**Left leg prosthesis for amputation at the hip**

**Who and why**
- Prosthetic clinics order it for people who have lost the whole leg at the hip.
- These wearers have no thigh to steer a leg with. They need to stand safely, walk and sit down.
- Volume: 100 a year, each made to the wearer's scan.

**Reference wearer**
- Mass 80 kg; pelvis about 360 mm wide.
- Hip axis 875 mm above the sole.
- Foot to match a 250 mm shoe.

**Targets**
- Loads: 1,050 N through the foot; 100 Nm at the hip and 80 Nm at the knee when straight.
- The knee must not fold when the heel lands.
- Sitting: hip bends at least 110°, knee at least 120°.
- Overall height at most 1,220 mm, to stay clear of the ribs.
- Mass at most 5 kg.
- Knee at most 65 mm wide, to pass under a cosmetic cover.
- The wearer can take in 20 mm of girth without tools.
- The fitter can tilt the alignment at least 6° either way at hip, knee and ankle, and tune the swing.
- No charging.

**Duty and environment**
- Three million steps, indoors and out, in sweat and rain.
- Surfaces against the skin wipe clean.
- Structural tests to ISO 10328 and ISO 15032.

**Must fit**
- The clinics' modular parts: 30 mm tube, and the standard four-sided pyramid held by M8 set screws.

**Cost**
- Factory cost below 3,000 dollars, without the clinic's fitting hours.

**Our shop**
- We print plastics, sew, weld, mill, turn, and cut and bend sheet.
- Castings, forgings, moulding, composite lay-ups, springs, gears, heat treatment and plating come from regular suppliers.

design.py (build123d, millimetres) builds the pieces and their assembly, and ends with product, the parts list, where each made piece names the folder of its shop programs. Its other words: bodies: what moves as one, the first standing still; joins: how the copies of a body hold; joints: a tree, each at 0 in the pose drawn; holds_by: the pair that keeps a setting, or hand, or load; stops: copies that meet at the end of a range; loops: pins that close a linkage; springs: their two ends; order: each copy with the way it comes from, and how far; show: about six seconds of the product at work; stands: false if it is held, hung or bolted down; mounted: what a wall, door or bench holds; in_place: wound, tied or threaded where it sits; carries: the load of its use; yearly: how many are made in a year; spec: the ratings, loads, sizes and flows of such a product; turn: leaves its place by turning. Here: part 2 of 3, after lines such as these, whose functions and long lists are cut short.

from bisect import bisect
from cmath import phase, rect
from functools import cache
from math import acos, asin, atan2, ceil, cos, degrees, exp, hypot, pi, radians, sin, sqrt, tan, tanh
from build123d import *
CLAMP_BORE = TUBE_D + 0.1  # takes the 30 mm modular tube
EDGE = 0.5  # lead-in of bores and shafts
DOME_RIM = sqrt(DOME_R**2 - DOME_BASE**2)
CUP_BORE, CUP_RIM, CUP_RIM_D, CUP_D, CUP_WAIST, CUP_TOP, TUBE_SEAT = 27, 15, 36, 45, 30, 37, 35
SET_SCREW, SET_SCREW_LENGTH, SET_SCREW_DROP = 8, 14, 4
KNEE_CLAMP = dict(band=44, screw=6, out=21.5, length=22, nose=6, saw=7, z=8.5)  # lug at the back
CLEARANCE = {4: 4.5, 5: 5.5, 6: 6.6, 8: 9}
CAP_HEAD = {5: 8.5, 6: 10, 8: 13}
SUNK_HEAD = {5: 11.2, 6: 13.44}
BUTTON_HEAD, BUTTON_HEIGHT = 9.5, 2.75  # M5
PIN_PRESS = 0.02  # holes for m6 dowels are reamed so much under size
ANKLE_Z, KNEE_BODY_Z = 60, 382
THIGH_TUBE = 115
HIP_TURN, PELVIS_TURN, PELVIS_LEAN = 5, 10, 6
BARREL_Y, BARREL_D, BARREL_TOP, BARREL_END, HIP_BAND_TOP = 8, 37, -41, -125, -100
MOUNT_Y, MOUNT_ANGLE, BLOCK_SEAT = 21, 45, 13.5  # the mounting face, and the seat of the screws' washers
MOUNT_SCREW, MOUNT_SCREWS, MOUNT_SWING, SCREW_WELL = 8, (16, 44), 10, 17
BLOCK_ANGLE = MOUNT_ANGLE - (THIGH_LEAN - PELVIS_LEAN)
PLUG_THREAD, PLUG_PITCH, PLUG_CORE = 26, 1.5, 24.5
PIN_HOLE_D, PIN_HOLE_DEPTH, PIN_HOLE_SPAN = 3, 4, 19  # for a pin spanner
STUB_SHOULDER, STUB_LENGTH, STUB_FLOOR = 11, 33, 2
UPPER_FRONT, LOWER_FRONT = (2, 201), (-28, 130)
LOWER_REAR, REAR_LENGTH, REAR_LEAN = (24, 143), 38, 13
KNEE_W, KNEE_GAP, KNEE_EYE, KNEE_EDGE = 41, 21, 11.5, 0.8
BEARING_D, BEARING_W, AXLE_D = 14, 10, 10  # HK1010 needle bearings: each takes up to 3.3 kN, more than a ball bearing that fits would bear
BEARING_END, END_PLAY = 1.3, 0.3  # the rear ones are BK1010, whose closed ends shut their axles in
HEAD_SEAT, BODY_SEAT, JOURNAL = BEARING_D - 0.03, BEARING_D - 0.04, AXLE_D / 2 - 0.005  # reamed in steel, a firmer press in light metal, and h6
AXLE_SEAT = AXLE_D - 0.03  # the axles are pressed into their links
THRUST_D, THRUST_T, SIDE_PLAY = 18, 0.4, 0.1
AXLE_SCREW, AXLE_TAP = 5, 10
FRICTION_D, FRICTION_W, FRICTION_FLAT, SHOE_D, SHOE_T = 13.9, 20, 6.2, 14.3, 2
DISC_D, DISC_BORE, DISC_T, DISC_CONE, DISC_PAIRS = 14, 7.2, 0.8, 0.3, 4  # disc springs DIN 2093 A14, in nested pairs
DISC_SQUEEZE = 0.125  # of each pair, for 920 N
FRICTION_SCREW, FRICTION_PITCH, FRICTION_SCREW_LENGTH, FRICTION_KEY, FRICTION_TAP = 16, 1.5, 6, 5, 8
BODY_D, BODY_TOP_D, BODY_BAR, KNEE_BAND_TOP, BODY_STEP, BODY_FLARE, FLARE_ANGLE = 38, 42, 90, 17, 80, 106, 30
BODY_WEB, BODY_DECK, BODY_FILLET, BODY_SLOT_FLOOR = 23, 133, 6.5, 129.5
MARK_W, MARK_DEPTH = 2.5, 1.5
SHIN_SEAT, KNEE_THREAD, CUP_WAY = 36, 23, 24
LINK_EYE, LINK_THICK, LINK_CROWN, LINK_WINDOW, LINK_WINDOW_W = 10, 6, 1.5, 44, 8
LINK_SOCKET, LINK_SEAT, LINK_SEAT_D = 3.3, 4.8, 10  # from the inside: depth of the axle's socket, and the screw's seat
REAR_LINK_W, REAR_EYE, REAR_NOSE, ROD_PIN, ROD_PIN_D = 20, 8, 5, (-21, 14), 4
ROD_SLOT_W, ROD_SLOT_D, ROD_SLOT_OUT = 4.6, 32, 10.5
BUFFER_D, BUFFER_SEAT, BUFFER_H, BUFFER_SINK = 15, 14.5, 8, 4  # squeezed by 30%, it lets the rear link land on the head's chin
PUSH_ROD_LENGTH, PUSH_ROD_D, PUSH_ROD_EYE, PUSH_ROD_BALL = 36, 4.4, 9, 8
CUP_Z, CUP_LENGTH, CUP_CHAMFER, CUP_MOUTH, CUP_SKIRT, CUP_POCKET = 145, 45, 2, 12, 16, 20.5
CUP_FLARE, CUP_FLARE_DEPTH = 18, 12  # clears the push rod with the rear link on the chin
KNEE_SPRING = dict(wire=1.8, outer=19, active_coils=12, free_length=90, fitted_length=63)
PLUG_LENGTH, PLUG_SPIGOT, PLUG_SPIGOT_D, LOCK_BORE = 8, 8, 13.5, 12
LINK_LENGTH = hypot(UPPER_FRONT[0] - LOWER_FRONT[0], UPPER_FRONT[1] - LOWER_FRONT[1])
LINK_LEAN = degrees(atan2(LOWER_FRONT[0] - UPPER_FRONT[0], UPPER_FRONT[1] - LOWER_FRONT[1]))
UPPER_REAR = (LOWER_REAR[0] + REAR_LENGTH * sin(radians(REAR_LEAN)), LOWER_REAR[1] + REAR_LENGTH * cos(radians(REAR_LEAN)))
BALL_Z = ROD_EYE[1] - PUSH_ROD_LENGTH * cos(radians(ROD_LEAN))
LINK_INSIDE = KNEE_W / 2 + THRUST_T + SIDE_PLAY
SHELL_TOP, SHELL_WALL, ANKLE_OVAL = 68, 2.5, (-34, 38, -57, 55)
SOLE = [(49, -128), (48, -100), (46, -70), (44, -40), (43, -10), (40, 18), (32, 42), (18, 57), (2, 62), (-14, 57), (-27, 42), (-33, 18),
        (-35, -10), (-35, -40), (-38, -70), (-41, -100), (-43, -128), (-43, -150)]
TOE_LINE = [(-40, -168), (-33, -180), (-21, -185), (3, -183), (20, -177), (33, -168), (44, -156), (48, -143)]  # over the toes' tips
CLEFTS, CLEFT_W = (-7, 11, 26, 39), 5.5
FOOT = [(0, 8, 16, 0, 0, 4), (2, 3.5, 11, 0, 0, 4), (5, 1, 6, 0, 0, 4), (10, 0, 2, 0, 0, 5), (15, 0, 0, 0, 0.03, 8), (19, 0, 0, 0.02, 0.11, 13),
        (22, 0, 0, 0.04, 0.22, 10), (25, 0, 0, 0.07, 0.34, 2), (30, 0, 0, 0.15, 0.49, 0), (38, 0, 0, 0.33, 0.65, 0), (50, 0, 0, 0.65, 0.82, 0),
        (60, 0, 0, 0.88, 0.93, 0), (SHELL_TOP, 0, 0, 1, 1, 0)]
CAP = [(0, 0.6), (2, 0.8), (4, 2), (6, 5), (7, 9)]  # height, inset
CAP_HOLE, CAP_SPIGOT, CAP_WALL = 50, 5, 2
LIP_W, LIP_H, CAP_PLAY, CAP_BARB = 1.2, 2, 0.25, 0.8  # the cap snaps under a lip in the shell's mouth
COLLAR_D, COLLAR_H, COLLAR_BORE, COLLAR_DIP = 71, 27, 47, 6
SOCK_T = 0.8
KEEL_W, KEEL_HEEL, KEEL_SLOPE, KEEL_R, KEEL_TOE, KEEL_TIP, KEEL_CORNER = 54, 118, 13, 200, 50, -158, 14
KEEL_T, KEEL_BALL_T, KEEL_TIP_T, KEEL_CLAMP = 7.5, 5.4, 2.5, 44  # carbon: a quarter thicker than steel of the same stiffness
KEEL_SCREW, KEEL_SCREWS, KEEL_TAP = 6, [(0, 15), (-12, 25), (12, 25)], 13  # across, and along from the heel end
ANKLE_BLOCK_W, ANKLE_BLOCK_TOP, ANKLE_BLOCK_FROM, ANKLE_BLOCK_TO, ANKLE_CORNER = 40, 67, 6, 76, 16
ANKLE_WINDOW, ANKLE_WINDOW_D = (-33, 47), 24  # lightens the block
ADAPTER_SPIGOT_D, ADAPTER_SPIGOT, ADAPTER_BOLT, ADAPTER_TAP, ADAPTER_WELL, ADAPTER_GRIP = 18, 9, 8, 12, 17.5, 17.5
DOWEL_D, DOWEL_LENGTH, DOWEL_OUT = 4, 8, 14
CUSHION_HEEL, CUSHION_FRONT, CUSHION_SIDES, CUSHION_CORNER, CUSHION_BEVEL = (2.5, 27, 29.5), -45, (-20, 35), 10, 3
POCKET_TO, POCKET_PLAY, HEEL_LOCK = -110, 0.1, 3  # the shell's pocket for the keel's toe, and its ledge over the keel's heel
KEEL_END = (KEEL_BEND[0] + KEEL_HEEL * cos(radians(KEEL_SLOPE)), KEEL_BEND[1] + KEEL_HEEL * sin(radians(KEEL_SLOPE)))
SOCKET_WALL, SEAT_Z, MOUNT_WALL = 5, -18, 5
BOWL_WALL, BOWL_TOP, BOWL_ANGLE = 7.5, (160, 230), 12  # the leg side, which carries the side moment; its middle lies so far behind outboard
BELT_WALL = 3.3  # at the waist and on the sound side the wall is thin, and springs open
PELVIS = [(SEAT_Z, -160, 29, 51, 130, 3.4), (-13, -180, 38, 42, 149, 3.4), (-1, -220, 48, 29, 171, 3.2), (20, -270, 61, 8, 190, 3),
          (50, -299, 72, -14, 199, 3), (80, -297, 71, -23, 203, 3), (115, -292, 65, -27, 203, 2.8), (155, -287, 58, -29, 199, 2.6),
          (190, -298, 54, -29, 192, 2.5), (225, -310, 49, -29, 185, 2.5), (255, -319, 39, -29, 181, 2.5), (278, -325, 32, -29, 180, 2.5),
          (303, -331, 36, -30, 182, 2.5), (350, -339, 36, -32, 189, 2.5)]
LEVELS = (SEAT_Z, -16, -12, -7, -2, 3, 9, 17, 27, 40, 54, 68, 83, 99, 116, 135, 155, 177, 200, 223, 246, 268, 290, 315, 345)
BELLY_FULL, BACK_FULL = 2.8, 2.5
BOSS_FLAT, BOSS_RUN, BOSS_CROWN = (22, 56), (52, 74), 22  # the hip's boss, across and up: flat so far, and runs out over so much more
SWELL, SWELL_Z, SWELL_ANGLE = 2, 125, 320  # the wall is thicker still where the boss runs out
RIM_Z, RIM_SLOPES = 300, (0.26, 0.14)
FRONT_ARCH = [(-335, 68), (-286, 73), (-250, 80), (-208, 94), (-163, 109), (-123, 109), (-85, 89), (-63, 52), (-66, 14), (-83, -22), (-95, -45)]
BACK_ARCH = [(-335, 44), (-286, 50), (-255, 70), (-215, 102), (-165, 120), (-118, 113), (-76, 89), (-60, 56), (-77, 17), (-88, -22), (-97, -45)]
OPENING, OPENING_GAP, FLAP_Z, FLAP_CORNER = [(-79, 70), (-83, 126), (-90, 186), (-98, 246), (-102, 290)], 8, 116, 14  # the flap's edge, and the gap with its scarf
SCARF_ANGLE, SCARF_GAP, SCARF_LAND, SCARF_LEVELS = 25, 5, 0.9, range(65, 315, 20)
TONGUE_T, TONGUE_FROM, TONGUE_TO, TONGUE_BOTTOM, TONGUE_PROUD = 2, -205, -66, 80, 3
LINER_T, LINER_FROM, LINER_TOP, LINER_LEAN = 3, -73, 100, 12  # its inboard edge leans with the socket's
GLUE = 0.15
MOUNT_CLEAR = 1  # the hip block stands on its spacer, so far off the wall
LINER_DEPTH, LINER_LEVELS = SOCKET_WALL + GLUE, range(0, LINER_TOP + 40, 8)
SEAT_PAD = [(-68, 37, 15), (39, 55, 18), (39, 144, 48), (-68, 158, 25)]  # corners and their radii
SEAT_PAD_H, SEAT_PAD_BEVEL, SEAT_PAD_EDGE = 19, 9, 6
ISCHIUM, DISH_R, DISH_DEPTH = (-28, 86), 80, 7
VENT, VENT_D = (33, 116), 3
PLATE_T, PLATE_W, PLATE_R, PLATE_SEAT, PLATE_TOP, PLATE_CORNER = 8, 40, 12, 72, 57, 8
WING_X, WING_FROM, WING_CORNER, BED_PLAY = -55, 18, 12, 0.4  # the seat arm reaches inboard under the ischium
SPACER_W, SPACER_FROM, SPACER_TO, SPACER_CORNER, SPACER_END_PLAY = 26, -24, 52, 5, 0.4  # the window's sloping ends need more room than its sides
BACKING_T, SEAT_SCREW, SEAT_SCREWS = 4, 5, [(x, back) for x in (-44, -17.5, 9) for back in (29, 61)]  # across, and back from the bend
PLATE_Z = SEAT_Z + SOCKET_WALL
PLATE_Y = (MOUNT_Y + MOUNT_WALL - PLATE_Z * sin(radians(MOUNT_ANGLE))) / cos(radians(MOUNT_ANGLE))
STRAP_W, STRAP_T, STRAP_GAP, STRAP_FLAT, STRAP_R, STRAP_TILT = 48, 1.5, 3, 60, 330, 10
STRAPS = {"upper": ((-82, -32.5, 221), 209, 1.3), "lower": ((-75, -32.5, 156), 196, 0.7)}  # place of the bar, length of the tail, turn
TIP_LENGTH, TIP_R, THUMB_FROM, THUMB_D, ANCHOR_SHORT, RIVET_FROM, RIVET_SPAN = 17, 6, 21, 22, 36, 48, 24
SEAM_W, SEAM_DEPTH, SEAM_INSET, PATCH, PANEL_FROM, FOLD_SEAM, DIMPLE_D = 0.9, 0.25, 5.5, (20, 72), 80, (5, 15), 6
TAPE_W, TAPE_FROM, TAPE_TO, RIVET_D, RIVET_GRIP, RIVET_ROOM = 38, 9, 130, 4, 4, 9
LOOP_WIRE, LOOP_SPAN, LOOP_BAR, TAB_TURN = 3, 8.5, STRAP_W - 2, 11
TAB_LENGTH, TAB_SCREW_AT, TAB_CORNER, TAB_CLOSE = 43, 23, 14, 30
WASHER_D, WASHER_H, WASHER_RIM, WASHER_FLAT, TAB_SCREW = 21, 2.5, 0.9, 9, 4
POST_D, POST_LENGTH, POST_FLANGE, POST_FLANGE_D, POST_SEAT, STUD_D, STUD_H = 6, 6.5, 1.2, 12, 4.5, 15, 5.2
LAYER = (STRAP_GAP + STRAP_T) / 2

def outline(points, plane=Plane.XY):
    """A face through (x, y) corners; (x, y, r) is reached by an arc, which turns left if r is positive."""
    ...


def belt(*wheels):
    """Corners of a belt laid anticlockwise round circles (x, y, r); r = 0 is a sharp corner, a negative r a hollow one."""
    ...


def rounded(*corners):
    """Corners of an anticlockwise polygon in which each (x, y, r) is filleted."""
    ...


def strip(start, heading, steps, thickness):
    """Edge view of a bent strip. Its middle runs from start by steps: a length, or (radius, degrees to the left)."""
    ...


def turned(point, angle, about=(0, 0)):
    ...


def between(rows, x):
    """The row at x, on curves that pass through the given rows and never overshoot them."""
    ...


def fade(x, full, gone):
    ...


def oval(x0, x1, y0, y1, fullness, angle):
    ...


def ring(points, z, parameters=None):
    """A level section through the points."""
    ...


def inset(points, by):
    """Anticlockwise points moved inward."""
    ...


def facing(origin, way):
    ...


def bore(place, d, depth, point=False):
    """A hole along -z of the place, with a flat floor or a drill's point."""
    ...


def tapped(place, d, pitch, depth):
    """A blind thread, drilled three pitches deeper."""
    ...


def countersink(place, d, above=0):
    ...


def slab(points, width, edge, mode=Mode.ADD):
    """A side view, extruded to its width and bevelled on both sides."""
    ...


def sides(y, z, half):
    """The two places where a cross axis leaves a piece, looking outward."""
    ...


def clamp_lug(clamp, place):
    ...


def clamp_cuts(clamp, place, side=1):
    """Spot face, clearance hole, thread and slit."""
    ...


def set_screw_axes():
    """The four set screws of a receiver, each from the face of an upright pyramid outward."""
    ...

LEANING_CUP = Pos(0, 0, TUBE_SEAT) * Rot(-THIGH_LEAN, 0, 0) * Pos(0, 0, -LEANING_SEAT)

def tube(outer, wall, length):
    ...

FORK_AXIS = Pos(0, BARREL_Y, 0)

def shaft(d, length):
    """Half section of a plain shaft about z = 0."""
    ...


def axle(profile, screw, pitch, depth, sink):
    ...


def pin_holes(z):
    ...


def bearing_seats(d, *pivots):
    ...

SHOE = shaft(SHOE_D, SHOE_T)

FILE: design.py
def make_friction_shoe():
    """Spreads the disc springs' force over the bush's flat."""
    with BuildPart() as part:
        revolve(outline([(0, -SHOE_T / 2), *SHOE, (0, SHOE_T / 2)], Plane.XZ), Axis.Z)
    return part.part


FRICTION_HEX = FRICTION_KEY + 0.05
FRICTION_PLUG = [(FRICTION_SCREW / 2 - 1, 0), (FRICTION_SCREW / 2, 1), (FRICTION_SCREW / 2, FRICTION_SCREW_LENGTH - 1), (FRICTION_SCREW / 2 - 1, FRICTION_SCREW_LENGTH)]


def make_friction_screw():
    """Squeezes the disc springs; it takes a hexagon key."""
    with BuildPart() as part:
        revolve(outline([(0, 0), *FRICTION_PLUG, (0, FRICTION_SCREW_LENGTH)], Plane.XZ), Axis.Z)
        with BuildSketch():
            RegularPolygon(FRICTION_HEX / 2, 6, major_radius=False)
        extrude(amount=FRICTION_SCREW_LENGTH, mode=Mode.SUBTRACT)
    return part.part


KNEE_BAND = KNEE_CLAMP["band"] / 2
BODY_TOP = LOWER_REAR[1] + KNEE_EYE


def on_flare(r):
    return r, BODY_FLARE + (r - BODY_TOP_D / 2) * tan(radians(FLARE_ANGLE))


BODY_OUTSIDE = [(KNEE_BAND - 1, 0), (KNEE_BAND, 1), (KNEE_BAND, KNEE_BAND_TOP - 2), (BODY_D / 2, KNEE_BAND_TOP + 1), (BODY_D / 2, BODY_STEP - 3), (BODY_TOP_D / 2, BODY_STEP + 1),
                on_flare(BODY_TOP_D / 2), on_flare(BODY_BAR / 2 - EDGE), (BODY_BAR / 2 - EDGE, BODY_TOP)]
BODY_THREAD_END = SHIN_SEAT + KNEE_THREAD
BODY_INSIDE = [(CUP_WAY / 2, BODY_TOP), (CUP_WAY / 2, BODY_THREAD_END + 3.5), (PLUG_CORE / 2, BODY_THREAD_END + 3), (PLUG_CORE / 2, BODY_THREAD_END), (PLUG_THREAD / 2, BODY_THREAD_END),
               (PLUG_THREAD / 2, SHIN_SEAT), (CLAMP_BORE / 2, SHIN_SEAT), (CLAMP_BORE / 2, EDGE), (CLAMP_BORE / 2 + EDGE, 0)]
BODY_SIDE = belt((*LOWER_FRONT, KNEE_EYE), (-BODY_WEB - BODY_FILLET, LOWER_FRONT[1] - KNEE_EYE - BODY_FILLET - EDGE, -BODY_FILLET), (-BODY_WEB, BODY_STEP - 20, 0), (BODY_WEB, BODY_STEP - 20, 0),
                 (BODY_WEB + 30, BODY_FLARE + 2, -30), (*LOWER_REAR, KNEE_EYE), (5, BODY_DECK + BODY_FILLET, -BODY_FILLET), (-11, BODY_DECK + BODY_FILLET, -BODY_FILLET))
BODY_LUG = Rot(0, 0, 180)


def make_knee_body():
    with BuildPart() as part:
        revolve(outline([(0, BODY_OUTSIDE[4][1]), *BODY_OUTSIDE[4:], (0, BODY_TOP)], Plane.XZ), Axis.Z)
        slab(BODY_SIDE, KNEE_W, KNEE_EDGE, Mode.INTERSECT)
        revolve(outline([(0, 0), *BODY_OUTSIDE[:5], (0, BODY_OUTSIDE[4][1])], Plane.XZ), Axis.Z)
        clamp_lug(KNEE_CLAMP, BODY_LUG)
        revolve(outline([(0, BODY_TOP), *BODY_INSIDE, (0, 0)], Plane.XZ), Axis.Z, mode=Mode.SUBTRACT)
        clamp_cuts(KNEE_CLAMP, BODY_LUG, -1)
        with Locations((0, 0, BODY_SLOT_FLOOR)):
            Box(KNEE_GAP, KNEE_W, KNEE_W, align=(Align.CENTER, Align.MIN, Align.MIN), mode=Mode.SUBTRACT)
        with Locations((0, -KNEE_BAND, 0)):  # marks the front
            Box(MARK_W, KNEE_BAND, 2 * MARK_DEPTH, mode=Mode.SUBTRACT)
        bearing_seats(BODY_SEAT, LOWER_FRONT, LOWER_REAR)
    return part.part


LINK_EYES = [(0, way * LINK_LENGTH / 2) for way in (-1, 1)]
LINK_PLAN = belt(*[(*eye, LINK_EYE) for eye in LINK_EYES])
LINK_HOLE = belt(*[(0, way * (LINK_WINDOW - LINK_WINDOW_W) / 2, LINK_WINDOW_W / 2) for way in (-1, 1)])
LINK_R = ((LINK_LENGTH / 2 + LINK_EYE) ** 2 + LINK_CROWN**2) / (2 * LINK_CROWN)


def make_side_link():
    """Crowned outside; the front axles are pressed into its sockets, and its screws clamp the sockets' floors to their ends."""
    with BuildPart() as part:
        extrude(outline(LINK_PLAN), amount=LINK_THICK)
        with Locations((0, 0, LINK_THICK - LINK_R)):
            Cylinder(LINK_R, 4 * LINK_EYE, rotation=(0, 90, 0), mode=Mode.INTERSECT)
        extrude(outline(LINK_HOLE), amount=LINK_THICK, mode=Mode.SUBTRACT)
        for eye in LINK_EYES:
            bore(facing((*eye, 0), (0, 0, -1)), AXLE_SEAT, LINK_SOCKET)
            bore(Pos(*eye, LINK_THICK), CLEARANCE[AXLE_SCREW], LINK_THICK)
            bore(Pos(*eye, LINK_THICK), LINK_SEAT_D, LINK_THICK - LINK_SEAT)
    return part.part


REAR_SIDE = belt((0, 0, REAR_EYE), (0, REAR_LENGTH, REAR_EYE), (*ROD_PIN, REAR_NOSE))
ROD_SLOT_AT = turned((-ROD_SLOT_OUT, 0), 40, ROD_PIN)


def make_rear_link():
    with BuildPart() as part:
        slab(REAR_SIDE, REAR_LINK_W, EDGE)
        for y, z, d in (0, 0, AXLE_SEAT), (0, REAR_LENGTH, AXLE_SEAT), (*ROD_PIN, ROD_PIN_D - PIN_PRESS):
            bore(sides(y, z, REAR_LINK_W / 2)[1], d, REAR_LINK_W)
        bore(sides(*ROD_SLOT_AT, ROD_SLOT_W / 2)[1], ROD_SLOT_D, ROD_SLOT_W)
    return part.part


FRONT_END, REAR_END = LINK_INSIDE + LINK_SOCKET, KNEE_W / 2 - BEARING_END - END_PLAY
FRONT_AXLE, REAR_AXLE = shaft(2 * JOURNAL, 2 * FRONT_END), shaft(2 * JOURNAL, 2 * REAR_END)
FRONT_SINK, THRUST_BORE = CLEARANCE[AXLE_SCREW], AXLE_D + 0.3


def make_front_axle():
    return axle(FRONT_AXLE, AXLE_SCREW, 0.8, AXLE_TAP, FRONT_SINK)


def make_rear_axle():
    with BuildPart() as part:
        revolve(outline([(0, -REAR_END), *REAR_AXLE, (0, REAR_END)], Plane.XZ), Axis.Z)
    return part.part


def make_thrust_washer():
    return tube(THRUST_D, (THRUST_D - THRUST_BORE) / 2, THRUST_T)


def push_rod_profile():
    """From the ball's centre up to the eye."""
    r, ball, eye, top = PUSH_ROD_D / 2, PUSH_ROD_BALL / 2, PUSH_ROD_EYE / 2, PUSH_ROD_EYE / 2 - EDGE
    return [(0, -ball), (ball, 0, ball), (r, sqrt(ball**2 - r**2), ball), (r, PUSH_ROD_LENGTH - sqrt(eye**2 - r**2)), (eye, PUSH_ROD_LENGTH, eye),
            (sqrt(eye**2 - top**2), PUSH_ROD_LENGTH + top, eye), (0, PUSH_ROD_LENGTH + top)]


PUSH_ROD_HOLE, PUSH_ROD_FLAT = ROD_PIN_D + 0.03, PUSH_ROD_D / 2 + 0.02


def make_push_rod():
    with BuildPart() as part:
        revolve(outline(push_rod_profile(), Plane.XZ), Axis.Z)
        for place in sides(0, PUSH_ROD_LENGTH, PUSH_ROD_EYE):
            bore(place, 2 * PUSH_ROD_EYE, PUSH_ROD_EYE - PUSH_ROD_FLAT)
        for z in 0, PUSH_ROD_LENGTH:
            bore(sides(0, z, PUSH_ROD_EYE)[1], PUSH_ROD_HOLE, 2 * PUSH_ROD_EYE)
    return part.part


CUP_R = CUP_WAY / 2 - 0.08
SPRING_CUP = [(CUP_R - EDGE, -CUP_LENGTH), (CUP_R, EDGE - CUP_LENGTH), (CUP_R, -CUP_CHAMFER), (CUP_R - CUP_CHAMFER, 0)]
WRIST_PIN, WRIST_HOLE = sides(0, BALL_Z - CUP_Z, CUP_WAY / 2)[1], ROD_PIN_D - 0.1  # should the acetal relax, the body's bore keeps the pin in
MOUTH_DEPTH = ceil(CUP_Z - BALL_Z) + 2
CUP_FUNNEL = [(CUP_FLARE / 2, 0), (CUP_MOUTH / 2, -CUP_FLARE_DEPTH)]


def make_spring_cup():
    """The push rod's ball is pinned in the flared mouth above; the spring sits in the skirt below."""
    with BuildPart() as part:
        revolve(outline([(0, -CUP_LENGTH), *SPRING_CUP, (0, 0)], Plane.XZ), Axis.Z)
        bore(Location(), CUP_MOUTH, MOUTH_DEPTH, point=True)
        revolve(outline([(0, 0), *CUP_FUNNEL, (0, -CUP_FLARE_DEPTH)], Plane.XZ), Axis.Z, mode=Mode.SUBTRACT)
        bore(WRIST_PIN, WRIST_HOLE, CUP_WAY)
        bore(facing((0, 0, -CUP_LENGTH), (0, 0, -1)), CUP_POCKET, CUP_SKIRT)
    return part.part


PLUG = [(PLUG_THREAD / 2 - 1, -PLUG_LENGTH), (PLUG_THREAD / 2, 1 - PLUG_LENGTH), (PLUG_THREAD / 2, -1), (PLUG_THREAD / 2 - 1, 0),
        (PLUG_SPIGOT_D / 2, 0), (PLUG_SPIGOT_D / 2, PLUG_SPIGOT - 1), (PLUG_SPIGOT_D / 2 - 1, PLUG_SPIGOT)]


def make_preload_plug():
    with BuildPart() as part:
        revolve(outline([(0, -PLUG_LENGTH), *PLUG, (0, PLUG_SPIGOT)], Plane.XZ), Axis.Z)
        for place in pin_holes(-PLUG_LENGTH):
            bore(place, PIN_HOLE_D, PIN_HOLE_DEPTH, point=True)
    return part.part


def make_lock_ring():
    """Jams the preload plug in its thread."""
    with BuildPart() as part:
        revolve(outline([(LOCK_BORE / 2, -PLUG_LENGTH), *PLUG[:4], (LOCK_BORE / 2, 0)], Plane.XZ), Axis.Z)
        for place in pin_holes(-PLUG_LENGTH):
            bore(place, PIN_HOLE_D, PLUG_LENGTH)
    return part.part


def make_knee_spring():
    """Music wire, shot peened and preset: every step takes it through nearly its whole stroke."""
    return tube(KNEE_SPRING["outer"], KNEE_SPRING["wire"], KNEE_SPRING["fitted_length"])


def make_knee_buffer():
    """Polyurethane of 95 Shore A."""
    with BuildPart() as part:
        with BuildSketch():
            Circle(BUFFER_D / 2)
        extrude(amount=BUFFER_H)
    return part.part


# ================================================================ foot
def sole_plan(toes):
    """Anticlockwise (x, y, share of the cleft's depth)."""
    if not toes:
        return [(x, y, 0) for x, y in SOLE] + [(x, y + 7, 0) for x, y in TOE_LINE[1:-1]]
    marks = [(x + f * CLEFT_W, share) for x in CLEFTS for f, share in ((-1, 0.06), (-0.4, 0.45), (0, 1), (0.4, 0.45), (1, 0.06))]
    marks = [(x, 0) for x, _ in TOE_LINE[:3]] + marks + [(TOE_LINE[-1][0], 0)]
    return [(x, y, 0) for x, y in SOLE] + [(x, *between(TOE_LINE, x), share) for x, share in marks]


def foot_points(z, toes=True):
    """The foot's outline at a height: each point of the sole runs up to its place on the ankle's oval."""
    edge, arch, heel, instep, clefts = between(FOOT, z)
    points = []
    for x, y, cleft in sole_plan(toes):
        run = heel + (instep - heel) * fade(y, -130, -10)
        top = oval(*ANKLE_OVAL, 2.3, atan2(y / (60 if y > 0 else 60 - 0.6 * y), (x - 3) / 42))
        hollow = arch * exp(-((y + 45) / 45) ** 2) * (x < 0)
        points.append((x + (top[0] - x) * run**1.4 + hollow - edge * (x - 3) / 45, y + (top[1] - y) * run + cleft * clefts - edge * (fade(y, 60, 0) - fade(y, -170, -120))))
    return points


def foot_ring(points, z, toes):
    plan, run = [complex(x, y) for x, y, _ in sole_plan(toes)], [0]
    for a, b in zip(plan, plan[1:] + plan[:1]):
        run.append(run[-1] + abs(b - a))
    return ring(points, z, run)


@cache
def foot_skin():
    return Solid.make_loft([foot_ring(foot_points(row[0]), row[0], True).outer_wire() for row in FOOT])


@cache
def foot_room():
    """Follows the skin a wall further in, and passes under the clefts."""
    levels = [SHELL_WALL, 5, 9, 14, 19, 24, 30, 38, 48, 58, SHELL_TOP + 1]
    skin = lambda z: min(z + SHELL_WALL * (fade(z, 14, 8) - fade(z, SHELL_TOP, 48) - fade(z, SHELL_WALL, 8) / 2), SHELL_TOP)
    lip = Solid.extrude(cap_section(SHELL_TOP - LIP_H, -8) - cap_section(SHELL_TOP - LIP_H, SHELL_WALL + LIP_W), (0, 0, 2 * LIP_H))
    with BuildPart() as part:
        add(Solid.make_loft([foot_ring(inset(foot_points(skin(z), False), SHELL_WALL), z, False).outer_wire() for z in levels]) - lip)
        # Two webs make a pocket for the keel's toe, and a ledge snaps over its heel
        with Locations(*[(way * (KEEL_W / 2 + SOCK_T + POCKET_PLAY + SHELL_WALL / 2), POCKET_TO, 0) for way in (-1, 1)]):
            Box(SHELL_WALL, -POCKET_TO, SHELL_TOP, align=(Align.CENTER, Align.MAX, Align.MIN), mode=Mode.SUBTRACT)
        with BuildSketch(Plane(KEEL_PLACE * Pos(0, -KEEL_W / 2, KEEL_T + SOCK_T + POCKET_PLAY))):
            with Locations((0, KEEL_W / 4)):
                Rectangle(2 * KEEL_W, KEEL_W, align=(Align.CENTER, Align.MIN))
            Circle(KEEL_W / 2 - HEEL_LOCK, mode=Mode.SUBTRACT)
        extrude(amount=SHELL_WALL, mode=Mode.SUBTRACT)
    return part.part


def make_foot_shell():
    with BuildPart() as part:
        add(foot_skin())
        add(foot_room(), mode=Mode.SUBTRACT)
    return part.part


def cap_section(z, by):
    return ring(inset([oval(*ANKLE_OVAL, 2.3, k * pi / 12) for k in range(24)], by), z)

def make_foot_cap():
    spigot = SHELL_WALL + LIP_W + CAP_PLAY
    with BuildPart() as part:
        loft([cap_section(z, by) for z, by in CAP])
        extrude(cap_section(0, spigot), amount=LIP_H + CAP_PLAY, dir=(0, 0, -1))
        loft([cap_section(-LIP_H - CAP_PLAY, spigot - CAP_PLAY - CAP_BARB), cap_section(-CAP_SPIGOT, spigot + CAP_PLAY)])
        extrude(cap_section(-CAP_SPIGOT, spigot + CAP_WALL), amount=CAP_SPIGOT + CAP_WALL, dir=(0, 0, 1), mode=Mode.SUBTRACT)
        bore(Pos(0, 0, CAP[-1][0]), CAP_HOLE, CAP[-1][0])
    return part.part


KEEL_STEPS = [KEEL_HEEL, (KEEL_R - KEEL_T / 2, -KEEL_SLOPE), KEEL_TOE]
KEEL_ARC = KEEL_R * tan(radians(KEEL_SLOPE / 2))  # from each end of the bend to its corner


def on_toe(along, up):
    """A point of the keel's side view, along its toe from the bend's corner."""
    return turned((-along, up), -KEEL_SLOPE, (-KEEL_HEEL - KEEL_ARC, 0))


def keel_side(grow=0):
    tip, ball = KEEL_ARC + KEEL_TOE + grow, KEEL_BALL_T + grow
    return rounded((grow, KEEL_T + grow), (-KEEL_CLAMP, KEEL_T + grow), (*on_toe(-ball * tan(radians(KEEL_SLOPE / 2)), ball), KEEL_R - grow), on_toe(tip, KEEL_TIP_T + grow),
                   on_toe(tip, -grow), (*on_toe(grow * tan(radians(KEEL_SLOPE / 2)), -grow), KEEL_R + grow), (grow, -grow))


def keel_plan(toe, grow=0):
    """Round at the heel; toe is the y of its other end."""
    half = KEEL_W / 2
    return belt((0, -half, half + grow), *[(way * (half - KEEL_CORNER), toe + KEEL_CORNER, KEEL_CORNER + grow) for way in (-1, 1)])


def keel_form(grow=0):
    """The keel without its holes."""
    toe = Pos(0, *on_toe(KEEL_ARC + KEEL_TOE, 0)) * Rot(-KEEL_SLOPE, 0, 0)
    with BuildPart() as part:
        extrude(outline(keel_side(grow), Plane.YZ), amount=KEEL_W, both=True)
        extrude(outline(keel_plan(2 * KEEL_TIP, grow)), amount=KEEL_W, both=True, mode=Mode.INTERSECT)
        corners = [(toe * Pos(way * KEEL_W / 2, 0, KEEL_TIP_T / 2)).position for way in (-1, 1)]
        fillet([part.edges().sort_by_distance(corner)[0] for corner in corners], KEEL_CORNER + grow)
    return part.part


def make_keel():
    """The leaf spring, of carbon between glass plies, whose tip bends 15 mm at push-off; its origin is under its heel end."""
    with BuildPart() as part:
        add(keel_form())
        for x, along in KEEL_SCREWS:
            bore(facing((x, -along, 0), (0, 0, -1)), CLEARANCE[KEEL_SCREW], KEEL_T)
            countersink(facing((x, -along, 0), (0, 0, -1)), SUNK_HEAD[KEEL_SCREW])
    return part.part


def on_keel(along, up):
    return turned((-along, up), KEEL_SLOPE, KEEL_END)


KEEL_PLACE = Pos(0, *KEEL_END) * Rot(KEEL_SLOPE, 0, 0)
BLOCK_HEEL = on_keel(ANKLE_BLOCK_FROM, KEEL_T)
BLOCK_TOE = on_keel(ANKLE_BLOCK_TO, KEEL_T)
BLOCK_BACK = BLOCK_HEEL[1] + KEEL_TAP + 5
ANKLE_SIDE = rounded((*BLOCK_TOE, 2), BLOCK_HEEL, (BLOCK_HEEL[0], BLOCK_BACK, 3), (DOME_RIM + 3, ANKLE_BLOCK_TOP, 3), (BLOCK_TOE[0], ANKLE_BLOCK_TOP, 3))
ANKLE_ORIGIN = Pos(0, 0, ANKLE_BLOCK_TOP)


def keel_screw_places(up):
    return [KEEL_PLACE * facing((x, -along, up), (0, 0, -1)) for x, along in KEEL_SCREWS]


def ankle_plan(grow=0):
    half = ANKLE_BLOCK_W / 2 + grow
    return rounded((-half, -KEEL_W), (half, -KEEL_W), *[(x, BLOCK_HEEL[0] + grow, ANKLE_CORNER + grow) for x in (half, -half)])


def make_ankle_block():
    """Its origin is the middle of the pyramid's seat. The keel's taper leaves 0.7 under its nose, which backs the leaf from about 2000 N."""
    with BuildPart() as part:
        slab([(y, z - ANKLE_BLOCK_TOP, *r) for y, z, *r in ANKLE_SIDE], ANKLE_BLOCK_W, EDGE)
        extrude(outline(ankle_plan()), amount=ANKLE_BLOCK_TOP, both=True, mode=Mode.INTERSECT)
        bore(Location(), ADAPTER_SPIGOT_D, ADAPTER_SPIGOT + EDGE)
        bore(Location(), CLEARANCE[ADAPTER_BOLT], ANKLE_BLOCK_TOP)
        bore(facing((0, 0, -ANKLE_BLOCK_TOP), (0, 0, -1)), ADAPTER_WELL, ANKLE_BLOCK_TOP - ADAPTER_GRIP)
        bore(Pos(0, -DOWEL_OUT, 0), DOWEL_D - PIN_PRESS, DOWEL_LENGTH / 2)
        bore(ANKLE_ORIGIN.inverse() * sides(*ANKLE_WINDOW, ANKLE_BLOCK_W / 2)[1], ANKLE_WINDOW_D, ANKLE_BLOCK_W)
        for place in keel_screw_places(KEEL_T):
            tapped(ANKLE_ORIGIN.inverse() * place, KEEL_SCREW, 1, KEEL_TAP)
    return part.part


CUSHION = belt(CUSHION_HEEL, *[(x - way * CUSHION_CORNER, CUSHION_FRONT + CUSHION_CORNER, CUSHION_CORNER) for way, x in zip((-1, 1), CUSHION_SIDES)])
CUSHION_TOP = Pos(0, 0, -SHELL_WALL) * KEEL_PLACE * Pos(0, 0, -SOCK_T)


def make_heel_cushion():
    """Microcellular polyurethane of 0.5 g/cm3. It fills the heel to its back wall, and stays in the shell when that is pulled off."""
    with BuildPart() as part:
        extrude(outline(CUSHION), amount=KEEL_END[1])
        chamfer(part.faces().sort_by(Axis.Z)[0].edges(), CUSHION_BEVEL)
        split(bisect_by=Plane(CUSHION_TOP), keep=Keep.BOTTOM)
    return part.part


# ================================================================ socket and straps
HIP_IN_SOCKET = Rot(0, 0, PELVIS_TURN)
MOUNT = HIP_IN_SOCKET * Rot(MOUNT_ANGLE, 0, 0)


def girth(z, angle, depth):
    """A point of the socket's section at a height, a depth under its skin. Toward the hip it is built out to the mounting face."""
    wall = BELT_WALL + (BOWL_WALL - BELT_WALL) * fade(z, *BOWL_TOP) * fade(cos(angle - radians(BOWL_ANGLE)), 0.4, -0.1)
    wall += SWELL * fade(abs(z - SWELL_Z), 25, 65) * fade(abs(degrees(angle) - SWELL_ANGLE), 12, 26)
    under = depth and depth - SOCKET_WALL + wall
    row, below, above = between(PELVIS, z), between(PELVIS, max(z - 3, SEAT_Z)), between(PELVIS, z + 3)
    box = [v + way * under * min(hypot(1, (b - a) / 6), 2.2) for v, a, b, way in zip(row, below, above, (1, -1, 1, -1))]
    behind = MOUNT_Y + (depth + MOUNT_WALL + PLATE_T + BED_PLAY - SOCKET_WALL if depth else MOUNT_CLEAR)
    above_flat = max(z - BOSS_FLAT[1], 0)
    rise = z - above_flat + BOSS_CROWN * tanh(above_flat / BOSS_CROWN)
    flat = (behind - rise * sin(radians(MOUNT_ANGLE))) / cos(radians(MOUNT_ANGLE)) + max(SEAT_Z + 12 + depth - z, 0) ** 2 / 24
    x, y = turned(oval(*box, BACK_FULL if sin(angle) > 0 else BELLY_FULL if cos(angle) < 0 else row[4], angle), -PELVIS_TURN)
    share = fade(hypot(max(abs(x) - BOSS_FLAT[0], 0) / BOSS_RUN[0], above_flat / BOSS_RUN[1]), 0, 1) * fade(-sin(angle), 0.55, 0.05)
    return Vector(*turned((x, y + share * (flat - y)), PELVIS_TURN), z)


def lined(z, angle, depth, lining):
    """The same on a lining of even thickness."""
    inward = Vector()
    for _ in range(2 * bool(lining)):
        level = z - inward.Z
        up, around = girth(level + 1, angle, depth) - girth(level - 1, angle, depth), girth(level, angle + 0.04, depth) - girth(level, angle - 0.04, depth)
        inward = up.cross(around).normalized() * lining
    return tuple(girth(z - inward.Z, angle, depth) + inward)[:2]


@cache
def pelvis(depth, lining=0, heights=LEVELS):
    floor = SEAT_Z + depth + lining + PLATE_T * (depth > 0)
    levels = [floor, *[z for z in heights if z > floor + 1.5]] + [heights[-1] + depth + lining] * (depth > 0 and heights is LEVELS)
    return Solid.make_loft([ring([lined(z, k * pi / 36, depth, lining) for k in range(72)], z).outer_wire() for z in levels])


@cache
def arch():
    """All that is trimmed away under the sound side."""
    sections = []
    for y, line in (-45, FRONT_ARCH), (215, BACK_ARCH):
        points = [Vector(x, y, z) for x, z in line]
        corner = Vector(line[0][0], y, line[-1][1])
        sections.append(Wire([Edge.make_spline(points, parameters=list(range(len(points)))), Edge.make_line(points[-1], corner), Edge.make_line(corner, points[0])]))
    return Solid.make_loft(sections, ruled=True)


def rim(lift=0):
    return Plane((0, 0, RIM_Z + lift), z_dir=(-RIM_SLOPES[0], -RIM_SLOPES[1], 1))


def opening():
    """The gap down the front, between the leg side and the rounded flap of the sound side."""
    end, above = OPENING[-1]
    top = RIM_Z + RIM_SLOPES[0] * end + RIM_SLOPES[1] * PELVIS[-2][3]
    return rounded(*[(x + OPENING_GAP, z) for x, z in OPENING], (end - 40, above), (end - 40, top - 7), (end + 2, top + 3, FLAP_CORNER), OPENING[3], OPENING[2],
                   (OPENING[1][0] + 1, FLAP_Z + 2, FLAP_CORNER), (FRONT_ARCH[4][0], FLAP_Z - 4), (FRONT_ARCH[4][0], OPENING[0][1]))


def on_belly(x, z, depth):
    """The y of the front wall, a depth under its skin."""
    low, high = 1.3 * pi, 1.7 * pi
    while high - low > 1e-5:
        middle = (low + high) / 2
        low, high = (middle, high) if girth(z, middle, depth).X < x else (low, middle)
    return girth(z, low, depth).Y


def scarf(shift, land):
    """All that lies behind the flap's scarf, moved by shift toward the leg side; land is the wall that is left at its thin end."""
    run, sections = 1 / tan(radians(SCARF_ANGLE)), []
    for z in SCARF_LEVELS:
        edge = between([(z, x) for x, z in OPENING], z)[0]
        wall = on_belly(edge, z, SOCKET_WALL) - on_belly(edge, z, 0)
        ends = [(edge + shift + (SCARF_LAND - depth) * run, depth) for depth in (wall - land, -1)]
        (x0, y0), (x1, y1) = [(x, on_belly(x, z, 0) + depth) for x, depth in ends]
        back = y0 + SOCKET_WALL + shift
        sections.append(outline([(x0, y0), (x1, y1), (x1, back), (x0, back)], Plane.XY.offset(z)).outer_wire())
    return Solid.make_loft(sections)


def strap_place(name):
    return Pos(STRAPS[name][0]) * Rot(0, -STRAP_TILT, 0) * Rot(0, 0, STRAPS[name][2])


def on_strap(run):
    """The place between the strap's layers, so far from the bar; y points at the socket."""
    if run <= STRAP_FLAT:
        return Pos(-run, 0, 0)
    return Pos(-STRAP_FLAT, STRAP_R, 0) * Rot(0, 0, -degrees((run - STRAP_FLAT) / STRAP_R)) * Pos(0, -STRAP_R, 0)


def tab_place(name):
    return strap_place(name) * Pos(LOOP_SPAN, 0, 0) * Rot(0, 0, TAB_TURN)


def rivet_places(name):
    """On the anchored layer's underside, looking outward."""
    return [on_strap(STRAPS[name][1] - RIVET_FROM) * facing((0, LAYER + STRAP_T / 2, way * RIVET_SPAN / 2), (0, -1, 0)) for way in (-1, 1)]


TAB_SEAT = facing((TAB_SCREW_AT, LAYER + STRAP_T / 2, 0), (0, -1, 0))


def plate_steps():
    """Seat arm, bend and front arm, from the back."""
    corner, r = (PLATE_R + PLATE_T) * tan(radians(90 - MOUNT_ANGLE) / 2), PLATE_R + PLATE_T / 2
    front = PLATE_TOP - turned((PLATE_Y, PLATE_Z), -MOUNT_ANGLE)[1]
    return [PLATE_SEAT - corner, (r, MOUNT_ANGLE - 90), front - corner]


def spacer_plan(grow=0, ends=0):
    x, low, high = SPACER_W / 2 + grow, SPACER_FROM - ends, SPACER_TO + ends
    return rounded(*[(*corner, SPACER_CORNER + grow) for corner in ((-x, low), (x, low), (x, high), (-x, high))])


def make_mounting_spacer():
    """Lies in a window of the socket's wall, so that the hip's screws clamp metal only."""
    with BuildPart() as part:
        extrude(outline(spacer_plan()), amount=MOUNT_WALL)
        for y in MOUNT_SCREWS:
            bore(Pos(0, y, MOUNT_WALL), CLEARANCE[MOUNT_SCREW], MOUNT_WALL)
    return part.part


def seat_plan(grow=0, back=0):
    """The angle plate's seat arm, from the end of its bend; its wing is on the inboard side."""
    half, wing, front, end = PLATE_W / 2 + grow, WING_X - grow, PLATE_Y + WING_FROM - grow, PLATE_Y + PLATE_SEAT + grow + back
    root, r = PLATE_Y + PLATE_SEAT - plate_steps()[0], WING_CORNER + grow
    return rounded((-half, root), (half, root), (half, end, r), (wing, end, r), (wing, front, r), (-half, front, PLATE_CORNER - grow))


def seat_screw_places(z):
    return [facing((x, PLATE_Y + back, z), (0, 0, -1)) for x, back in SEAT_SCREWS]


def make_socket():
    with BuildPart() as part:
        # The trimmed edges are rounded by hand at the fitting; drawn square
        add(pelvis(0))
        add(pelvis(SOCKET_WALL), mode=Mode.SUBTRACT)
        add(arch(), mode=Mode.SUBTRACT)
        split(bisect_by=rim(), keep=Keep.BOTTOM)
        with BuildPart(mode=Mode.SUBTRACT):
            extrude(outline(opening(), Plane.XZ), amount=50, dir=(0, -1, 0))
            add(scarf(0, -1))
            add(scarf(SCARF_GAP, SCARF_LAND), mode=Mode.SUBTRACT)
        bore(facing((VENT[0], -30, VENT[1]), (0, -1, 0)), VENT_D, 55)
        # Bed of the angle plate, its screws' holes, and the window of its spacer
        seat, (_, turn), front = plate_steps()
        bed = strip((PLATE_Y + PLATE_SEAT / 2 - GLUE / cos(radians(MOUNT_ANGLE)), PLATE_Z + PLATE_T + 1), 180, [seat - PLATE_SEAT / 2, (PLATE_R - 1, turn), front + 4], 2 * (PLATE_T + 1))
        extrude(HIP_IN_SOCKET * outline(bed, Plane.YZ), amount=PLATE_W / 2 + BED_PLAY, both=True, mode=Mode.SUBTRACT)
        extrude(HIP_IN_SOCKET * outline(seat_plan(BED_PLAY, 5), Plane.XY.offset(PLATE_Z)), amount=PLATE_T + 1, dir=(0, 0, 1), mode=Mode.SUBTRACT)
        for place in seat_screw_places(SEAT_Z):
            bore(HIP_IN_SOCKET * place, CLEARANCE[SEAT_SCREW] + 0.5, SOCKET_WALL)
        extrude(MOUNT * outline(spacer_plan(GLUE, SPACER_END_PLAY), Plane.XZ.offset(-MOUNT_Y)), amount=MOUNT_WALL + 1, both=True, mode=Mode.SUBTRACT)
        # Studs for the rivets and the tabs' posts; their heads are sunk, away from the wearer's skin
        for name in STRAPS:
            rivets = [(strap_place(name) * p, RIVET_D, RIVET_GRIP - STRAP_T, RIVET_ROOM) for p in rivet_places(name)]
            for place, shank, seat, recess in [*rivets, (tab_place(name) * TAB_SEAT, POST_D, POST_SEAT, POST_FLANGE_D + 0.6)]:
                with Locations(place):
                    Cylinder(STUD_D / 2, STUD_H, align=(Align.CENTER, Align.CENTER, Align.MAX))
                bore(place * Pos(0, 0, -seat), recess, 2 * SOCKET_WALL)
                bore(place, shank + 0.2, seat)
    return part.part


def make_tongue():
    """Glued inside the leg side, it closes the opening from behind."""
    with BuildPart() as part:
        add(pelvis(LINER_DEPTH))
        side = [(TONGUE_FROM, TONGUE_BOTTOM), (TONGUE_TO, TONGUE_BOTTOM), (TONGUE_TO, RIM_Z), (TONGUE_FROM, RIM_Z)]
        extrude(outline(side, Plane.XZ.offset(-40)), amount=100, dir=(0, -1, 0), mode=Mode.INTERSECT)
        add(pelvis(LINER_DEPTH, TONGUE_T), mode=Mode.SUBTRACT)
        add(arch(), mode=Mode.SUBTRACT)
        split(bisect_by=rim(TONGUE_PROUD), keep=Keep.BOTTOM)
    return part.part


LINER_PLACE = Rot(0, LINER_LEAN, 0)


def liner_form(lining):
    return LINER_PLACE.inverse() * pelvis(LINER_DEPTH, lining, LINER_LEVELS)


def make_seat_liner():
    """Drawn over the wearer's cast; it covers the angle plate."""
    with BuildPart() as part:
        add(liner_form(0))
        with Locations((LINER_FROM, 0, LINER_TOP)):
            Box(200, 500, 200, align=(Align.MIN, Align.CENTER, Align.MAX), mode=Mode.INTERSECT)
        add(liner_form(LINER_T), mode=Mode.SUBTRACT)
    return part.part


SEAT_PAD_PLACE = Pos(0, 0, PLATE_Z + PLATE_T + GLUE + LINER_T)


def make_seat_pad():
    """Closed-cell foam of 35 Shore A, bevelled to lie in the bowl and dished for the ischium."""
    with BuildPart() as part:
        extrude(outline(rounded(*SEAT_PAD)), amount=SEAT_PAD_H)
        chamfer(part.faces().sort_by(Axis.Z)[0].edges(), SEAT_PAD_BEVEL)
        fillet(part.faces().sort_by(Axis.Z)[-1].edges(), SEAT_PAD_EDGE)
        with Locations((*ISCHIUM, SEAT_PAD_H - DISH_DEPTH + DISH_R)):
            Sphere(DISH_R, rotation=(90, 0, 0), mode=Mode.SUBTRACT)
    return part.part


def make_angle_plate():
    """Hardened and tempered to 32 HRC, and sealed against sweat. One arm under the seat, which takes the wearer's weight directly, and one up the front."""
    seat, *rest = plate_steps()
    with BuildPart() as part:
        extrude(outline(seat_plan(), Plane.XY.offset(PLATE_Z)), amount=PLATE_T, dir=(0, 0, 1))
        extrude(outline(strip((PLATE_Y + PLATE_SEAT - seat, PLATE_Z + PLATE_T / 2), 180, rest, PLATE_T), Plane.YZ), amount=PLATE_W / 2, both=True)
        top = turned((MOUNT_Y + MOUNT_WALL + PLATE_T / 2, PLATE_TOP), MOUNT_ANGLE)
        fillet([part.edges().sort_by_distance((way * PLATE_W / 2, *top))[0] for way in (-1, 1)], PLATE_CORNER)
        for place in seat_screw_places(PLATE_Z):
            bore(place, SEAT_SCREW, PLATE_T)
        for z in MOUNT_SCREWS:
            bore(Rot(MOUNT_ANGLE, 0, 0) * facing((0, MOUNT_Y + MOUNT_WALL, z), (0, -1, 0)), MOUNT_SCREW, PLATE_T)
    return part.part


BACKING = rounded(*[(x, PLATE_Y + back, WING_CORNER) for x, back in ((WING_X, WING_FROM), (PLATE_W / 2, WING_FROM), (PLATE_W / 2, PLATE_SEAT), (WING_X, PLATE_SEAT))])


def make_backing_plate():
    with BuildPart() as part:
        extrude(outline(BACKING), amount=BACKING_T, dir=(0, 0, 1))
        for place in seat_screw_places(0):
            bore(place, CLEARANCE[SEAT_SCREW], BACKING_T)
            countersink(place, SUNK_HEAD[SEAT_SCREW])
    return part.part


def strap_steps(name):
    """From the anchored end to the loop, round its bar and back to the tip."""
    arc = lambda run: degrees((run - STRAP_FLAT) / STRAP_R)
    tail = STRAPS[name][1]
    return [(STRAP_R - LAYER, arc(tail - ANCHOR_SHORT)), STRAP_FLAT, (LAYER, -180), STRAP_FLAT, (STRAP_R + LAYER, -arc(tail))]


def pointed(start, tip, half, r):
    """A panel with a round end at start and a point at tip, along -x."""
    return belt((-start - half, 0, half), (TIP_LENGTH * half / (STRAP_W / 2) - tip + r / 3, half - r, r), (r - tip, 0, r), (TIP_LENGTH * half / (STRAP_W / 2) - tip + r / 3, r - half, r))


def strap_seams(name, grow=0):
    """The welds that hold the hook-and-loop tapes, laid flat, with the bar at x = 0."""
    half = STRAP_W / 2 - SEAM_INSET + grow
    patch = belt((grow - PATCH[0] - half, 0, half), (3 - PATCH[1], half - 3 - grow, 3 + grow), (3 - PATCH[1], 3 + grow - half, 3 + grow))
    fold = belt(*[(-x, way * (half - 3 - grow), 3 + grow) for x, way in ((FOLD_SEAM[0] + 3, -1), (FOLD_SEAM[0] + 3, 1), (FOLD_SEAM[1] - 3, 1), (FOLD_SEAM[1] - 3, -1))])
    dimple = [(*turned((DIMPLE_D / 2 + grow, 0), angle, (-sum(PATCH) / 2, 0)), DIMPLE_D / 2 + grow) for angle in range(0, 360, 90)]
    return [fold, patch, dimple, pointed(PANEL_FROM - grow, STRAPS[name][1] - 4 + grow, half, 3 + grow)]


def strap(name):
    tail = STRAPS[name][1]
    start = on_strap(tail - ANCHOR_SHORT) * Pos(0, LAYER, 0)
    laid = lambda points, run: on_strap(run) * outline([(x + run, *rest) for x, *rest in points], Plane.XZ)
    with BuildPart() as part:
        extrude(outline(strip(tuple(start.position)[:2], start.orientation.Z, strap_steps(name), STRAP_T)), amount=STRAP_W / 2, both=True)
        # Pointed tip and thumb hole
        box = [(-tail - 5, -STRAP_W), (2 * TIP_LENGTH - tail - 4, -STRAP_W), (2 * TIP_LENGTH - tail - 4, STRAP_W), (-tail - 5, STRAP_W)]
        run = tail - TIP_LENGTH / 2
        extrude(laid(box, run) - laid(pointed(0, tail, STRAP_W / 2 + 0.01, TIP_R), run), amount=2 * LAYER, both=True, mode=Mode.SUBTRACT)
        bore(on_strap(tail - THUMB_FROM) * facing((0, -2 * LAYER, 0), (0, -1, 0)), THUMB_D, 2 * LAYER)
        for place in rivet_places(name):
            bore(place * Pos(0, 0, STRAP_T + 1), RIVET_D + 0.2, STRAP_T + 2)
        # Weld seams
        face = LAYER + STRAP_T / 2
        skin = strip((0, -face), 180, [STRAP_FLAT, (STRAP_R + face, strap_steps(name)[-1][1])], 2 * SEAM_DEPTH)
        for outer, inner, run in zip(strap_seams(name, SEAM_W / 2), strap_seams(name, -SEAM_W / 2), (*[PATCH[0]] * 3, (PANEL_FROM + tail) / 2)):
            with BuildPart(mode=Mode.SUBTRACT):
                extrude(laid(outer, run) - laid(inner, run), amount=20, both=True)
                extrude(outline(skin), amount=STRAP_W, both=True, mode=Mode.INTERSECT)
    return part.part


def make_upper_strap():
    return strap("upper")


def make_lower_strap():
    return strap("lower")


def tab_steps():
    """Flat on the socket, round the loop's bar, and down onto itself."""
    close, r = radians(TAB_CLOSE), 2 * LAYER
    slope = (LAYER * (1 + cos(close)) - r * (1 - cos(close)) - STRAP_T - 0.02) / sin(close)
    return [TAB_LENGTH, (LAYER, 180 + TAB_CLOSE), slope, (r, -TAB_CLOSE), TAB_LENGTH + (LAYER - r) * sin(close) - slope * cos(close) - 2 * LAYER * sin(close)]


def make_loop_tab():
    with BuildPart() as part:
        extrude(outline(strip((TAB_LENGTH, LAYER), 180, tab_steps(), STRAP_T)), amount=STRAP_W / 2, both=True)
        plan = rounded((-TAB_LENGTH, -STRAP_W / 2), (TAB_LENGTH, -STRAP_W / 2, TAB_CORNER), (TAB_LENGTH, STRAP_W / 2, TAB_CORNER), (-TAB_LENGTH, STRAP_W / 2))
        extrude(outline(plan, Plane.XZ), amount=TAB_LENGTH, both=True, mode=Mode.INTERSECT)
        bore(TAB_SEAT * Pos(0, 0, 3 * STRAP_T), POST_D + 0.2, 4 * STRAP_T)
    return part.part


WASHER = [(WASHER_D / 2, 0), (WASHER_D / 2, WASHER_RIM), (WASHER_FLAT / 2, WASHER_H, 16)]


def make_tab_washer():
    with BuildPart() as part:
        revolve(outline([(CLEARANCE[TAB_SCREW] / 2, 0), *WASHER, (CLEARANCE[TAB_SCREW] / 2, WASHER_H)], Plane.XZ), Axis.Z)
    return part.part


# ================================================================ bought parts
def screw(d, length, head, key=0, key_depth=0):
    """A shank down from z = 0 under a head given as (r, z) corners."""
    with BuildPart() as part:
        revolve(outline([(0, -length), (d / 2 - 0.6, -length), (d / 2, 0.6 - length), *head, (0, head[-1][1])], Plane.XZ), Axis.Z)
        if key:
            with BuildSketch(Plane.XY.offset(head[-1][1])):
                RegularPolygon(key / 2, 6, major_radius=False)
            extrude(amount=-key_depth, mode=Mode.SUBTRACT)
    return part.part


def cap_screw(d, length):
    r = CAP_HEAD[d] / 2
    return screw(d, length, [(d / 2, 0), (r, 0), (r, 0.9 * d), (r - 0.1 * d, d)], {5: 4, 6: 5, 8: 6}[d], 0.55 * d)


def sunk_screw(d, length):
    r = SUNK_HEAD[d] / 2
    return screw(d, length, [(d / 2, d / 2 - r), (r, 0)], d - 2, 0.45 * d)


def button_screw(length):
    return screw(5, length, [(2.5, 0), (BUTTON_HEAD / 2, 0), (BUTTON_HEAD / 2, 0.4), (1.9, BUTTON_HEIGHT, 4.9)], 3, 2)


def set_screw(d, length):
    return screw(d, length, [(d / 2, 0)], d / 2, 0.5 * d)


def pan_screw(length):
    with BuildPart() as part:
        add(screw(4, length, [(2, 0), (4, 0), (4, 1.4), (2.4, 3.1, 2.5)]))
        with Locations((0, 0, 3.1)):
            Box(4.4, 0.9, 3.6, mode=Mode.SUBTRACT)
            Box(0.9, 4.4, 3.6, mode=Mode.SUBTRACT)
    return part.part


def revolved(points):
    with BuildPart() as part:
        revolve(outline(points, Plane.XZ), Axis.Z)
    return part.part


def dowel(d, length):
    return revolved([(0, 0), (0.4 * d, 0), (d / 2, 0.1 * d), (d / 2, length - 0.1 * d), (0.4 * d, length), (0, length)])


def disc_spring():
    """As squeezed; its outer edge stands on z = 0."""
    cone = DISC_CONE - DISC_SQUEEZE
    return revolved([(DISC_D / 2, 0), (DISC_D / 2, DISC_T), (DISC_BORE / 2, DISC_T + cone), (DISC_BORE / 2, cone)])


def rivet():
    return revolved([(0, -RIVET_GRIP - 2.4), (3.5, -RIVET_GRIP, 3.75), (2, -RIVET_GRIP), (2, 0), (3.5, 0), (0, 2.4, 3.75)])


def binding_post():
    return revolved([(0, -POST_FLANGE), (POST_FLANGE_D / 2, -POST_FLANGE), (POST_FLANGE_D / 2, 0), (POST_D / 2, 0), (POST_D / 2, POST_LENGTH), (2, POST_LENGTH), (2, 1), (0, 1)])


def strap_loop():
    """A welded ring for 50 mm webbing; the strap's bar is the z axis."""
    r, half = LOOP_SPAN / 2, LOOP_BAR / 2
    with BuildPart() as part:
        with BuildLine(Plane.XZ) as path:
            Line((0, -half), (0, half))
            CenterArc((r, half), r, 180, -180)
            Line((LOOP_SPAN, half), (LOOP_SPAN, -half))
            CenterArc((r, -half), r, 0, -180)
        with BuildSketch(Plane.XY.offset(-half)):
            Circle(LOOP_WIRE / 2)
        sweep(path=path.wire())
    return part.part


def tape(side):
    """Hook tape on the strap's anchored layer (side 1), or loop tape on its free one (-1); the origin lies under the strap's tip."""
    thickness = STRAP_GAP / 2
    on_tape = lambda back: Pos(0, STRAP_R, 0) * Rot(0, 0, degrees(back / STRAP_R)) * Pos(0, -STRAP_R, 0)
    start = on_tape(ANCHOR_SHORT if side > 0 else TAPE_FROM) * Pos(0, side * thickness / 2, 0)
    turn = degrees(TAPE_TO / STRAP_R) - start.orientation.Z
    with BuildPart() as part:
        extrude(outline(strip(tuple(start.position)[:2], start.orientation.Z, [(STRAP_R - side * thickness / 2, turn)], thickness)), amount=TAPE_W / 2, both=True)
        if side < 0:
            chamfer([part.edges().sort_by_distance((start * Pos(0, 0, way * TAPE_W / 2)).position)[0] for way in (-1, 1)], TAPE_FROM)
        for way in -1, 1:
            bore(on_tape(RIVET_FROM) * facing((0, -STRAP_GAP, way * RIVET_SPAN / 2), (0, -1, 0)), RIVET_ROOM, 2 * STRAP_GAP)
    return part.part


def thin_nut():
    with BuildPart() as part:
        with BuildSketch():
            RegularPolygon(6.5, 6, major_radius=False)
            Circle(4, mode=Mode.SUBTRACT)
        extrude(amount=4)
    return part.part


def needle_bearing():
    """Its cup and its needles, which stand 0.02 over the nominal bore."""
    return tube(BEARING_D, (BEARING_D - AXLE_D - 0.02) / 2, BEARING_W)


def closed_bearing():
    with BuildPart() as part:
        add(needle_bearing())
        with Locations((0, 0, BEARING_W - BEARING_END / 2)):
            Cylinder(BEARING_D / 2, BEARING_END)
    return part.part


def sock_form(grow):
    """The keel and the ankle block, with so much round them."""
    low = on_keel(ANKLE_BLOCK_FROM, KEEL_T / 2)[1], on_keel(ANKLE_BLOCK_TO, KEEL_T / 2)[1]
    side = [(BLOCK_TOE[0] - grow, low[1]), (BLOCK_HEEL[0] + grow, low[0]), (BLOCK_HEEL[0] + grow, BLOCK_BACK + grow), (DOME_RIM + 3, ANKLE_BLOCK_TOP + grow), (BLOCK_TOE[0] - grow, ANKLE_BLOCK_TOP + grow)]
    with BuildPart() as part:
        extrude(outline(side, Plane.YZ), amount=KEEL_W, both=True)
        extrude(outline(ankle_plan(grow)), amount=2 * ANKLE_BLOCK_TOP, mode=Mode.INTERSECT)
        add(KEEL_PLACE * keel_form(grow))
    return part.part


def ankle_sock():
    """It is pulled over the keel and the ankle block; its leg comes up through the cap, and is turned down over it."""
    r, inside, seat = COLLAR_D / 2, COLLAR_BORE / 2, ANKLE_BLOCK_TOP - SHELL_TOP - CAP[-1][0]
    cuff = Pos(0, 0, SHELL_TOP + CAP[-1][0])
    with BuildPart() as part:
        section = rounded((inside, seat + SOCK_T), (DOME_RIM + 1, seat + SOCK_T), (DOME_RIM + 1, seat), (inside + 1, seat), (inside + 1, 0), (r - 2, 0, 4),
                          (r, COLLAR_H / 2, 30), (r - 2, COLLAR_H, 3.5), (inside + 2, COLLAR_H, 3.5), (inside, COLLAR_H / 2))
        revolve(cuff * outline(section, Plane.XZ), Axis.Z)
        dip = rounded((0, COLLAR_H - COLLAR_DIP - 1, 12), (r, COLLAR_H + 3), (-r, COLLAR_H + 3))
        extrude(cuff * outline(dip, Plane.XZ), amount=COLLAR_D, dir=(0, -1, 0), mode=Mode.SUBTRACT)
        add(sock_form(SOCK_T))
        add(sock_form(0), mode=Mode.SUBTRACT)
        bore(ANKLE_ORIGIN * Pos(0, 0, SOCK_T), 2 * (DOME_RIM + 1), SOCK_T)
    return part.part


# ================================================================ places
ANKLE = Pos(0, 0, ANKLE_Z)
SHIN = Pos(0, 0, KNEE_BODY_Z)
HEAD = SHIN * Pos(0, *UPPER_FRONT)
THIGH = HEAD * LEANING_CUP.inverse()
UPPER_CUP = THIGH * Pos(0, 0, THIGH_TUBE + 2 * TUBE_SEAT) * Rot(0, 180, 0)
HIP = UPPER_CUP * Rot(0, 180, 0) * Rot(0, 0, HIP_TURN) * Pos(0, -BARREL_Y, -BARREL_END - STUB_SHOULDER)
BARREL = HIP * FORK_AXIS
BLOCK = HIP * Rot(BLOCK_ANGLE, 0, 0)
SOCKET = BLOCK * MOUNT.inverse()

REAR_LINK = SHIN * Pos(0, *LOWER_REAR) * Rot(-REAR_LEAN, 0, 0)
LINK = SHIN * Pos(0, *[(a + b) / 2 for a, b in zip(UPPER_FRONT, LOWER_FRONT)]) * Rot(LINK_LEAN, 0, 0)
LINKS = [LINK * Location(Plane((way * LINK_INSIDE, 0, 0), x_dir=(0, way, 0), z_dir=(way, 0, 0))) for way in (-1, 1)]
FRONT_PIVOTS, REAR_PIVOTS = (UPPER_FRONT, LOWER_FRONT), (UPPER_REAR, LOWER_REAR)


def across(pivots, half):
    """Inboard and outboard places on each of the knee's pivots."""
    return [SHIN * place for pivot in pivots for place in sides(*pivot, half)]


SET_SCREW_PLACES = [cup * axis * Pos(0, 0, SET_SCREW_LENGTH) for cup in (ANKLE, HEAD, UPPER_CUP) for axis in set_screw_axes()]
